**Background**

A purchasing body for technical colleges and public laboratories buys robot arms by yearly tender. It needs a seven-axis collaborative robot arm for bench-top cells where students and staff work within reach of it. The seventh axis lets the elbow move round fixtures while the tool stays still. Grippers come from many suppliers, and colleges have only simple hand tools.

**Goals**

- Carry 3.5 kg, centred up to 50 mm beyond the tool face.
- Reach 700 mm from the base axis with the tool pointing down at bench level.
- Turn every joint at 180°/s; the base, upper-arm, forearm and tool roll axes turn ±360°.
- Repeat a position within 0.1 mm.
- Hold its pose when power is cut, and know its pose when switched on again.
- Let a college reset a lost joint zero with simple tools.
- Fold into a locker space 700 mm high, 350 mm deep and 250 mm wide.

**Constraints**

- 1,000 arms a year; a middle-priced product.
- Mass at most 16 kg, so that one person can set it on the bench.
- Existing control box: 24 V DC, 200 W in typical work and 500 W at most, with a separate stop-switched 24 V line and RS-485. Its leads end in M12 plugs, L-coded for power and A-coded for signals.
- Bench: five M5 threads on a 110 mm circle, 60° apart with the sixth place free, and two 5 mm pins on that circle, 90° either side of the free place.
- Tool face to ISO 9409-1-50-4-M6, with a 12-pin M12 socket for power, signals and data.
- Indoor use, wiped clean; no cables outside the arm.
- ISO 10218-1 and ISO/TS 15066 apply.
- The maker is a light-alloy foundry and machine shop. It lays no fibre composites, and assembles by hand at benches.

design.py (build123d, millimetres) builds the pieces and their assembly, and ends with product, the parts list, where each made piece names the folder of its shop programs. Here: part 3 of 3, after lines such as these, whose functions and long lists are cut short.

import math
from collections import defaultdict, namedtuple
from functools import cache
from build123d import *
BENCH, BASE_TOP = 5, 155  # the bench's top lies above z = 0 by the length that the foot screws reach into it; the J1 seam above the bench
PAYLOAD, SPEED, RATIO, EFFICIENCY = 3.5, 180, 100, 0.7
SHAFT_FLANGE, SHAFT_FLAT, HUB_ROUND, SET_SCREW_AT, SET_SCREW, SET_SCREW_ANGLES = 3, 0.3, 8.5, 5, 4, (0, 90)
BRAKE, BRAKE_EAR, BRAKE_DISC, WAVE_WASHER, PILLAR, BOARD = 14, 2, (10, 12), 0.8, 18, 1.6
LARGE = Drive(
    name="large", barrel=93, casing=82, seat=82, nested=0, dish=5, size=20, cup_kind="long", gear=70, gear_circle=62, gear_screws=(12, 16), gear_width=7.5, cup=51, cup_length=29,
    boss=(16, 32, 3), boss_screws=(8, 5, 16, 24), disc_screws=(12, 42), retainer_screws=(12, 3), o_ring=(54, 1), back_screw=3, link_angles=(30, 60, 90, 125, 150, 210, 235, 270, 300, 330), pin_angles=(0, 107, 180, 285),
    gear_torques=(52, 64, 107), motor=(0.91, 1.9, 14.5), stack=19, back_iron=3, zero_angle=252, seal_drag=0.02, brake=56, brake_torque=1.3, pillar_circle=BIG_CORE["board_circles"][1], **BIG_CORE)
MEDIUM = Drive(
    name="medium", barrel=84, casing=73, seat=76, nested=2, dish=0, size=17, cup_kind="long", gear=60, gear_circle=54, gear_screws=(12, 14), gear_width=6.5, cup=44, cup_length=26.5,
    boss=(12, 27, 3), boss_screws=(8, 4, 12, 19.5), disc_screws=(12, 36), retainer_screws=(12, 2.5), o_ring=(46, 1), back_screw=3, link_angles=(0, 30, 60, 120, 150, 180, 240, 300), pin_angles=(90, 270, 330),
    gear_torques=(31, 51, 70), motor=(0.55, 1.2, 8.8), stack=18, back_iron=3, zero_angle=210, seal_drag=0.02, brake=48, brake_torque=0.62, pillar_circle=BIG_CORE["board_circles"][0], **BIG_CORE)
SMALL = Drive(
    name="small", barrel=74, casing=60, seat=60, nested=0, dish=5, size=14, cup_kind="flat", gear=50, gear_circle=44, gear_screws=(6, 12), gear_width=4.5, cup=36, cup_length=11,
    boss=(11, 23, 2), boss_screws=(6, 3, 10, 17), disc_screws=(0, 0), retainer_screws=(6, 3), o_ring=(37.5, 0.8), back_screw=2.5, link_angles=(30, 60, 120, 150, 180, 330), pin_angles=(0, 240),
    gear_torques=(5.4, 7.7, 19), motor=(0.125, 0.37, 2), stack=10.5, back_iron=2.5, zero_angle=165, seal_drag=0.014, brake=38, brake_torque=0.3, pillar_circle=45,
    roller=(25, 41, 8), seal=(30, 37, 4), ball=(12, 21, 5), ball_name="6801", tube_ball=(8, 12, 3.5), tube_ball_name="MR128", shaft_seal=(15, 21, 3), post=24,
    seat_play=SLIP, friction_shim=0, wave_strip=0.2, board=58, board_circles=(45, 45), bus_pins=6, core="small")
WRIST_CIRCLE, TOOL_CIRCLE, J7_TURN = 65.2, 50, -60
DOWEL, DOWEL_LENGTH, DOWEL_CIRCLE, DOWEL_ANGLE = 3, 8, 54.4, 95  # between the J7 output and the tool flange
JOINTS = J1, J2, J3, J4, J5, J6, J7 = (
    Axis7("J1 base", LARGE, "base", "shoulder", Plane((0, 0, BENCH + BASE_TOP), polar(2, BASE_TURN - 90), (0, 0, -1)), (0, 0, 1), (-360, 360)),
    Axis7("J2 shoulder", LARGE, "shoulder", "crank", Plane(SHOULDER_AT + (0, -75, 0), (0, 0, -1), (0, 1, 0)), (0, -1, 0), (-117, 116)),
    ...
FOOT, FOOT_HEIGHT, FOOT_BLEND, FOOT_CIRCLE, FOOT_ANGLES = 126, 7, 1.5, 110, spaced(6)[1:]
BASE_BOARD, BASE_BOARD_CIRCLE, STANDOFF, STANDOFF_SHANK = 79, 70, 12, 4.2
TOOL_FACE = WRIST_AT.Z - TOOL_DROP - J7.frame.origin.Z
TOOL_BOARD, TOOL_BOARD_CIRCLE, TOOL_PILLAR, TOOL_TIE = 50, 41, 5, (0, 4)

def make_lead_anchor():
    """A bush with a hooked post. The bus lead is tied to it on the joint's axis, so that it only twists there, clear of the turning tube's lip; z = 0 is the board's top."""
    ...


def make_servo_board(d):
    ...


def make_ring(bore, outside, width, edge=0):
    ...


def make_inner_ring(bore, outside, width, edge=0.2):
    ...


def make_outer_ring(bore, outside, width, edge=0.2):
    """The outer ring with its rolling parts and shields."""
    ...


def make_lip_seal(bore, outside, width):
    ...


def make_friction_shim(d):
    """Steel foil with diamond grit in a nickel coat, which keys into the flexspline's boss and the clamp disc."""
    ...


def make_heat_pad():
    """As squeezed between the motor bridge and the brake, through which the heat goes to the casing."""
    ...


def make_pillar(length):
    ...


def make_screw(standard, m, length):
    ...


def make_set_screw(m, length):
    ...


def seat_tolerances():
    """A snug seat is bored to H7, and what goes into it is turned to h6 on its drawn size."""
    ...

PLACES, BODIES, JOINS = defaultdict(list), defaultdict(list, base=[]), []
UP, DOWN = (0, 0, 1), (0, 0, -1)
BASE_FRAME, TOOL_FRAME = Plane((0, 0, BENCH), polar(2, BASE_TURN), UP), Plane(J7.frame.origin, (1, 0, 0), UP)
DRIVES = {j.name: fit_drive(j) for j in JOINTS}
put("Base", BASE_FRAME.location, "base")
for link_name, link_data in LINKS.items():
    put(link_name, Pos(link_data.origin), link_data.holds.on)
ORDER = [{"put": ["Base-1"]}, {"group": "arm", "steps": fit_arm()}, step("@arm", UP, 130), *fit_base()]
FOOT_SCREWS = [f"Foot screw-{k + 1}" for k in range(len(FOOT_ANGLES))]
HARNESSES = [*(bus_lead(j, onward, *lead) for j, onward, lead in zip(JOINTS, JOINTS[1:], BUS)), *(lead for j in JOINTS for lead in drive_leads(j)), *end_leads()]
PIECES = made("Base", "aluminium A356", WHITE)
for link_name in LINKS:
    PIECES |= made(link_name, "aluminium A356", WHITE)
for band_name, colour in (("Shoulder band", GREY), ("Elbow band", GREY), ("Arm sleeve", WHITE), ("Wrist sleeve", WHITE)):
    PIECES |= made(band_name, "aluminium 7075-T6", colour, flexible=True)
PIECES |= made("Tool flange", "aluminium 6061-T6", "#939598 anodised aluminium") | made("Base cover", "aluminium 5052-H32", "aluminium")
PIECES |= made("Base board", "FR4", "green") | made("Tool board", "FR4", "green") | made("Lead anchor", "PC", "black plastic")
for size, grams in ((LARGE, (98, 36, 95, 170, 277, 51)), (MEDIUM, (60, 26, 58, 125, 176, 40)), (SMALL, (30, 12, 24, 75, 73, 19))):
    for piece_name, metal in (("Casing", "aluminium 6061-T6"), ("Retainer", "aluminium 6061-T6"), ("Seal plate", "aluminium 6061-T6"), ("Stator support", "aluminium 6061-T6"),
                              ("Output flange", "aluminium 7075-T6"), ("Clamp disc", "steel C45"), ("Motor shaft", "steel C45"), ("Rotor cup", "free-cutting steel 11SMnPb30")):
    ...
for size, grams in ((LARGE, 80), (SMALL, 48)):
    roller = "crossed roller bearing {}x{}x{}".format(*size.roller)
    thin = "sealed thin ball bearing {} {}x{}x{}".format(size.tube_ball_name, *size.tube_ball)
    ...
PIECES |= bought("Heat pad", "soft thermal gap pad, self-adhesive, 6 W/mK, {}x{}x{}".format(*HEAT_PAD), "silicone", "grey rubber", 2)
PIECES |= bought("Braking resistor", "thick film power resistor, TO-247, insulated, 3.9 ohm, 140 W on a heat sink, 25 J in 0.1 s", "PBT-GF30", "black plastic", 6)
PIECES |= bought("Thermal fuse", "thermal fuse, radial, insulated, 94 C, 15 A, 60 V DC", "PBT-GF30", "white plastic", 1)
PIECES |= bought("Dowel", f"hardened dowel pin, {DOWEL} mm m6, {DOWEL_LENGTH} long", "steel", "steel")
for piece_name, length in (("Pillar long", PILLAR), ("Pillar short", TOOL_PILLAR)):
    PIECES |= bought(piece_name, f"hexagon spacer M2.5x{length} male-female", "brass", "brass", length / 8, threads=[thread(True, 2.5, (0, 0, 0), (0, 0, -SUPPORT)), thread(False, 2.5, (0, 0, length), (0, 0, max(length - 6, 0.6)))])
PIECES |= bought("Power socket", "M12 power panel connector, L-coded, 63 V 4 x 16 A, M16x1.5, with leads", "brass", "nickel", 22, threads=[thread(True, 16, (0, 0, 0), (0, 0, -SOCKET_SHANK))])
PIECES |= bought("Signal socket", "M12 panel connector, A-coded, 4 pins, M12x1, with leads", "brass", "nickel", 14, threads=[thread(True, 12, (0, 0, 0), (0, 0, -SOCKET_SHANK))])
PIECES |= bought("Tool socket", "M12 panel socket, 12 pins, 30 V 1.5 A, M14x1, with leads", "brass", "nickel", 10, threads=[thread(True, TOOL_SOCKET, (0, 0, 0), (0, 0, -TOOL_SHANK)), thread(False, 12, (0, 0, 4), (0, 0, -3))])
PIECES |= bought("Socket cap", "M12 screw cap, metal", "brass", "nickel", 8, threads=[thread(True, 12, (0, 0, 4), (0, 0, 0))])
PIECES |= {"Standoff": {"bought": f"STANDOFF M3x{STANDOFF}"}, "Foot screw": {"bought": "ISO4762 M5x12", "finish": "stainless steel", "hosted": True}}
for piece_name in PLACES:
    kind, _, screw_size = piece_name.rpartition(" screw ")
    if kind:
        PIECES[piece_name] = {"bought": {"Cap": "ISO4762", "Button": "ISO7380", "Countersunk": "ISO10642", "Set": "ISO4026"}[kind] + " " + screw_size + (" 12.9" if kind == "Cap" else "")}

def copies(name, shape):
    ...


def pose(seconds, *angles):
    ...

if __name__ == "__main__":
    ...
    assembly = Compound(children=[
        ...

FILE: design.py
        *copies("Friction shim large", make_friction_shim(LARGE)),  # Friction shim large
        *copies("Friction shim medium", make_friction_shim(MEDIUM)),  # Friction shim medium
        *copies("Lead anchor", make_lead_anchor()),  # Lead anchor
        *copies("Heat pad", make_heat_pad()),  # Heat pad
        *copies("Servo board large", make_servo_board(LARGE)),  # Servo board large
        *copies("Servo board small", make_servo_board(SMALL)),  # Servo board small
        *copies("Bearing 6802 outer", make_outer_ring(*LARGE.ball)),  # Bearing 6802 outer
        *copies("Bearing 6802 inner", make_inner_ring(*LARGE.ball)),  # Bearing 6802 inner
        *copies("Bearing 6801 outer", make_outer_ring(*SMALL.ball)),  # Bearing 6801 outer
        *copies("Bearing 6801 inner", make_inner_ring(*SMALL.ball)),  # Bearing 6801 inner
        *copies("Bearing 6700 outer", make_outer_ring(*LARGE.tube_ball)),  # Bearing 6700 outer
        *copies("Bearing 6700 inner", make_inner_ring(*LARGE.tube_ball)),  # Bearing 6700 inner
        *copies("Bearing MR128 outer", make_outer_ring(*SMALL.tube_ball)),  # Bearing MR128 outer
        *copies("Bearing MR128 inner", make_inner_ring(*SMALL.tube_ball)),  # Bearing MR128 inner
        *copies("Lip seal 55x62", make_lip_seal(*LARGE.seal)),  # Lip seal 55x62
        *copies("Lip seal 30x37", make_lip_seal(*SMALL.seal)),  # Lip seal 30x37
        *copies("Lip seal 18x24", make_lip_seal(*LARGE.shaft_seal)),  # Lip seal 18x24
        *copies("Lip seal 15x21", make_lip_seal(*SMALL.shaft_seal)),  # Lip seal 15x21
        *copies("Pillar long", make_pillar(PILLAR)),  # Pillar long
        *copies("Pillar short", make_pillar(TOOL_PILLAR)),  # Pillar short
        *copies("Standoff", make_ring(3, STANDOFF_SHANK, STANDOFF)),  # Standoff
        *copies("Foot screw", make_screw("ISO4762", 5, FOOT_HEIGHT + BENCH)),  # Foot screw
        *copies("Dowel", make_ring(0, DOWEL, DOWEL_LENGTH, 0.3)),  # Dowel
        *copies("Set screw M3x4", make_set_screw(3, SET_SCREW)),  # Set screw M3x4
        *copies("Cap screw M2.5x5", make_screw("ISO4762", 2.5, 5)),  # Cap screw M2.5x5
        *copies("Cap screw M2.5x6", make_screw("ISO4762", 2.5, 6)),  # Cap screw M2.5x6
        *copies("Cap screw M2.5x10", make_screw("ISO4762", 2.5, 10)),  # Cap screw M2.5x10
        *copies("Cap screw M3x10", make_screw("ISO4762", 3, 10)),  # Cap screw M3x10
        *copies("Cap screw M3x12", make_screw("ISO4762", 3, 12)),  # Cap screw M3x12
        *copies("Cap screw M3x14", make_screw("ISO4762", 3, 14)),  # Cap screw M3x14
        *copies("Cap screw M3x16", make_screw("ISO4762", 3, 16)),  # Cap screw M3x16
        *copies("Cap screw M4x12", make_screw("ISO4762", 4, 12)),  # Cap screw M4x12
        *copies("Cap screw M5x16", make_screw("ISO4762", 5, 16)),  # Cap screw M5x16
        *copies("Countersunk screw M2.5x10", make_screw("ISO10642", 2.5, 10)),  # Countersunk screw M2.5x10
        *copies("Countersunk screw M3x8", make_screw("ISO10642", 3, 8)),  # Countersunk screw M3x8
        *copies("Countersunk screw M3x10", make_screw("ISO10642", 3, 10)),  # Countersunk screw M3x10
        *copies("Button screw M2.5x5", make_screw("ISO7380", 2.5, 5)),  # Button screw M2.5x5
        *copies("Button screw M3x6", make_screw("ISO7380", 3, 6)),  # Button screw M3x6
        *copies("Button screw M3x8", make_screw("ISO7380", 3, 8)),  # Button screw M3x8
    ])

    product = {
        "name": "Seven-axis collaborative robot arm",
        "yearly": 1000,
        "pieces": PIECES,
        "bodies": BODIES,
        "joins": JOINS,
        "tolerances": seat_tolerances(),
        # The ranges are the controller's; in the folded pose it also keeps J2, J3, J5 and J6 from driving one link into another
        "joints": [{"name": j.name, "type": "hinge", "on": j.on, "moves": j.moves, "at": list(j.frame.origin), "axis": j.axis, "range": j.range} for j in JOINTS]
        + [{"name": f"{j.name} rotor", "type": "hinge", "on": j.on, "moves": f"{j.name} rotor", "at": list(j.frame.from_local_coords((0, 0, j.drive.stack_back))), "axis": j.axis} for j in JOINTS],
        "couples": [{"follows": f"{j.name} rotor", "drive": j.name, "ratio": -RATIO, "between": [DRIVES[j.name]["cam"], DRIVES[j.name]["flexspline"]], "unit": True} for j in JOINTS],
        # Standing still, the full payload asks up to 60 N m of J2, 35 of J3 and, 50 mm off the tool face, 6.6 of J6.
        "drives": [{"joint": j.name, "by": [DRIVES[j.name]["stator"], DRIVES[j.name]["magnets"]], "rated": j.drive.rated, "peak": j.drive.peak, "speed": SPEED, "brake": True} for j in JOINTS],
        "tools": [{"on": "Tool flange-1", "at": list(TOOL_FRAME.from_local_coords((0, 0, TOOL_FACE))), "payload_kg": PAYLOAD}],
        # The control box, which is left out, gives 24 V and up to 20.8 A (8.3 A on the average of a work cycle), on two rails:
        # +24V, 16.2 A without end and 19 A in a fast lift, of which J2 takes 14: by the power socket and the base board's 20 A fuse to the bus leads, J1 to J7 in a chain. The controller keeps the sum of the joints within that.
        #   Each wire that leaves a board has its own fuse: 6 A on the base and the large boards, 3 A on the small ones. Each 24 V pin of the tool has one of 1.25 A, and each tool output a protected switch and a 0.2 A PTC.
        #   Over 28.2 V the base board's chopper burns what the motors feed back, up to 400 W for the length of a stop, in two resistors on the base cover; a thermal fuse between them opens at 94 C.
        # SAFE24V, 1.75 A: by the stop button, the signal socket and a 2.5 A fuse along the bus leads. It alone feeds the brakes and wakes the gate drivers, and no motor can feed it.
        # 5 V and 3.3 V: a step-down converter and a regulator on each servo board; a 3.3 V converter on the tool board.
        # CELL, 3.6 V, 0.1 mA: the lithium cell on the base board keeps the turn counters awake while the arm is off. Two capacitors on each servo board bridge 90 minutes without it.
        #   Each controller also keeps its joint's last whole turn in flash, and a lost count is set again at the zero notches.
        # Motors: the DRV8323 bridge of the joint's own board, header J3, lead "Jn motor". Brakes: its 0.5 A fuse and low-side switch, header J4, lead "Jn brake".
        # Encoders: an iC-MU (absolute, 17 bits a motor turn) and an iC-PVL (turn counter) on each board, over the one ring on the brake hub; no cable.
        # Commands: RS-485 from the signal socket along the bus leads.
        # Tool inputs and outputs: the tool board, lead "Tool port". Stop button: on the control box; it cuts both rails, so the bridges open and all brakes close without software. No fan.
        "harnesses": HARNESSES,
        "order": ORDER,
        "show": [pose(1.3, 40, -10, 15, 60, 0, 70, 45), pose(0.8, 40, 32, 15, 62, -15, 32, 70), pose(1.4, 0, -15, -25, 125, 90, 60, -90),
                 pose(1.4, -50, 32, -15, 62, 15, 32, -70), pose(0.7, -50, -10, -15, 60, 0, 70, -45), pose(1.1, 0, 0, 0, 0, 0, 0, 0)],
        "stands": False,
        "mounted": ["Base-1", *FOOT_SCREWS],
        "part_of": "work cell, whose bench takes the foot screws",
        "spec": {"grams": 13700, "volts": 24, "watts": 200, "mates": [["Base-1", f"PCD {FOOT_CIRCLE}"], ["Tool flange-1", f"PCD {TOOL_CIRCLE}"]],
                 "loads": [{"on": "Tool flange-1", "newtons": round(PAYLOAD * 9.81), "way": DOWN}]},
    }
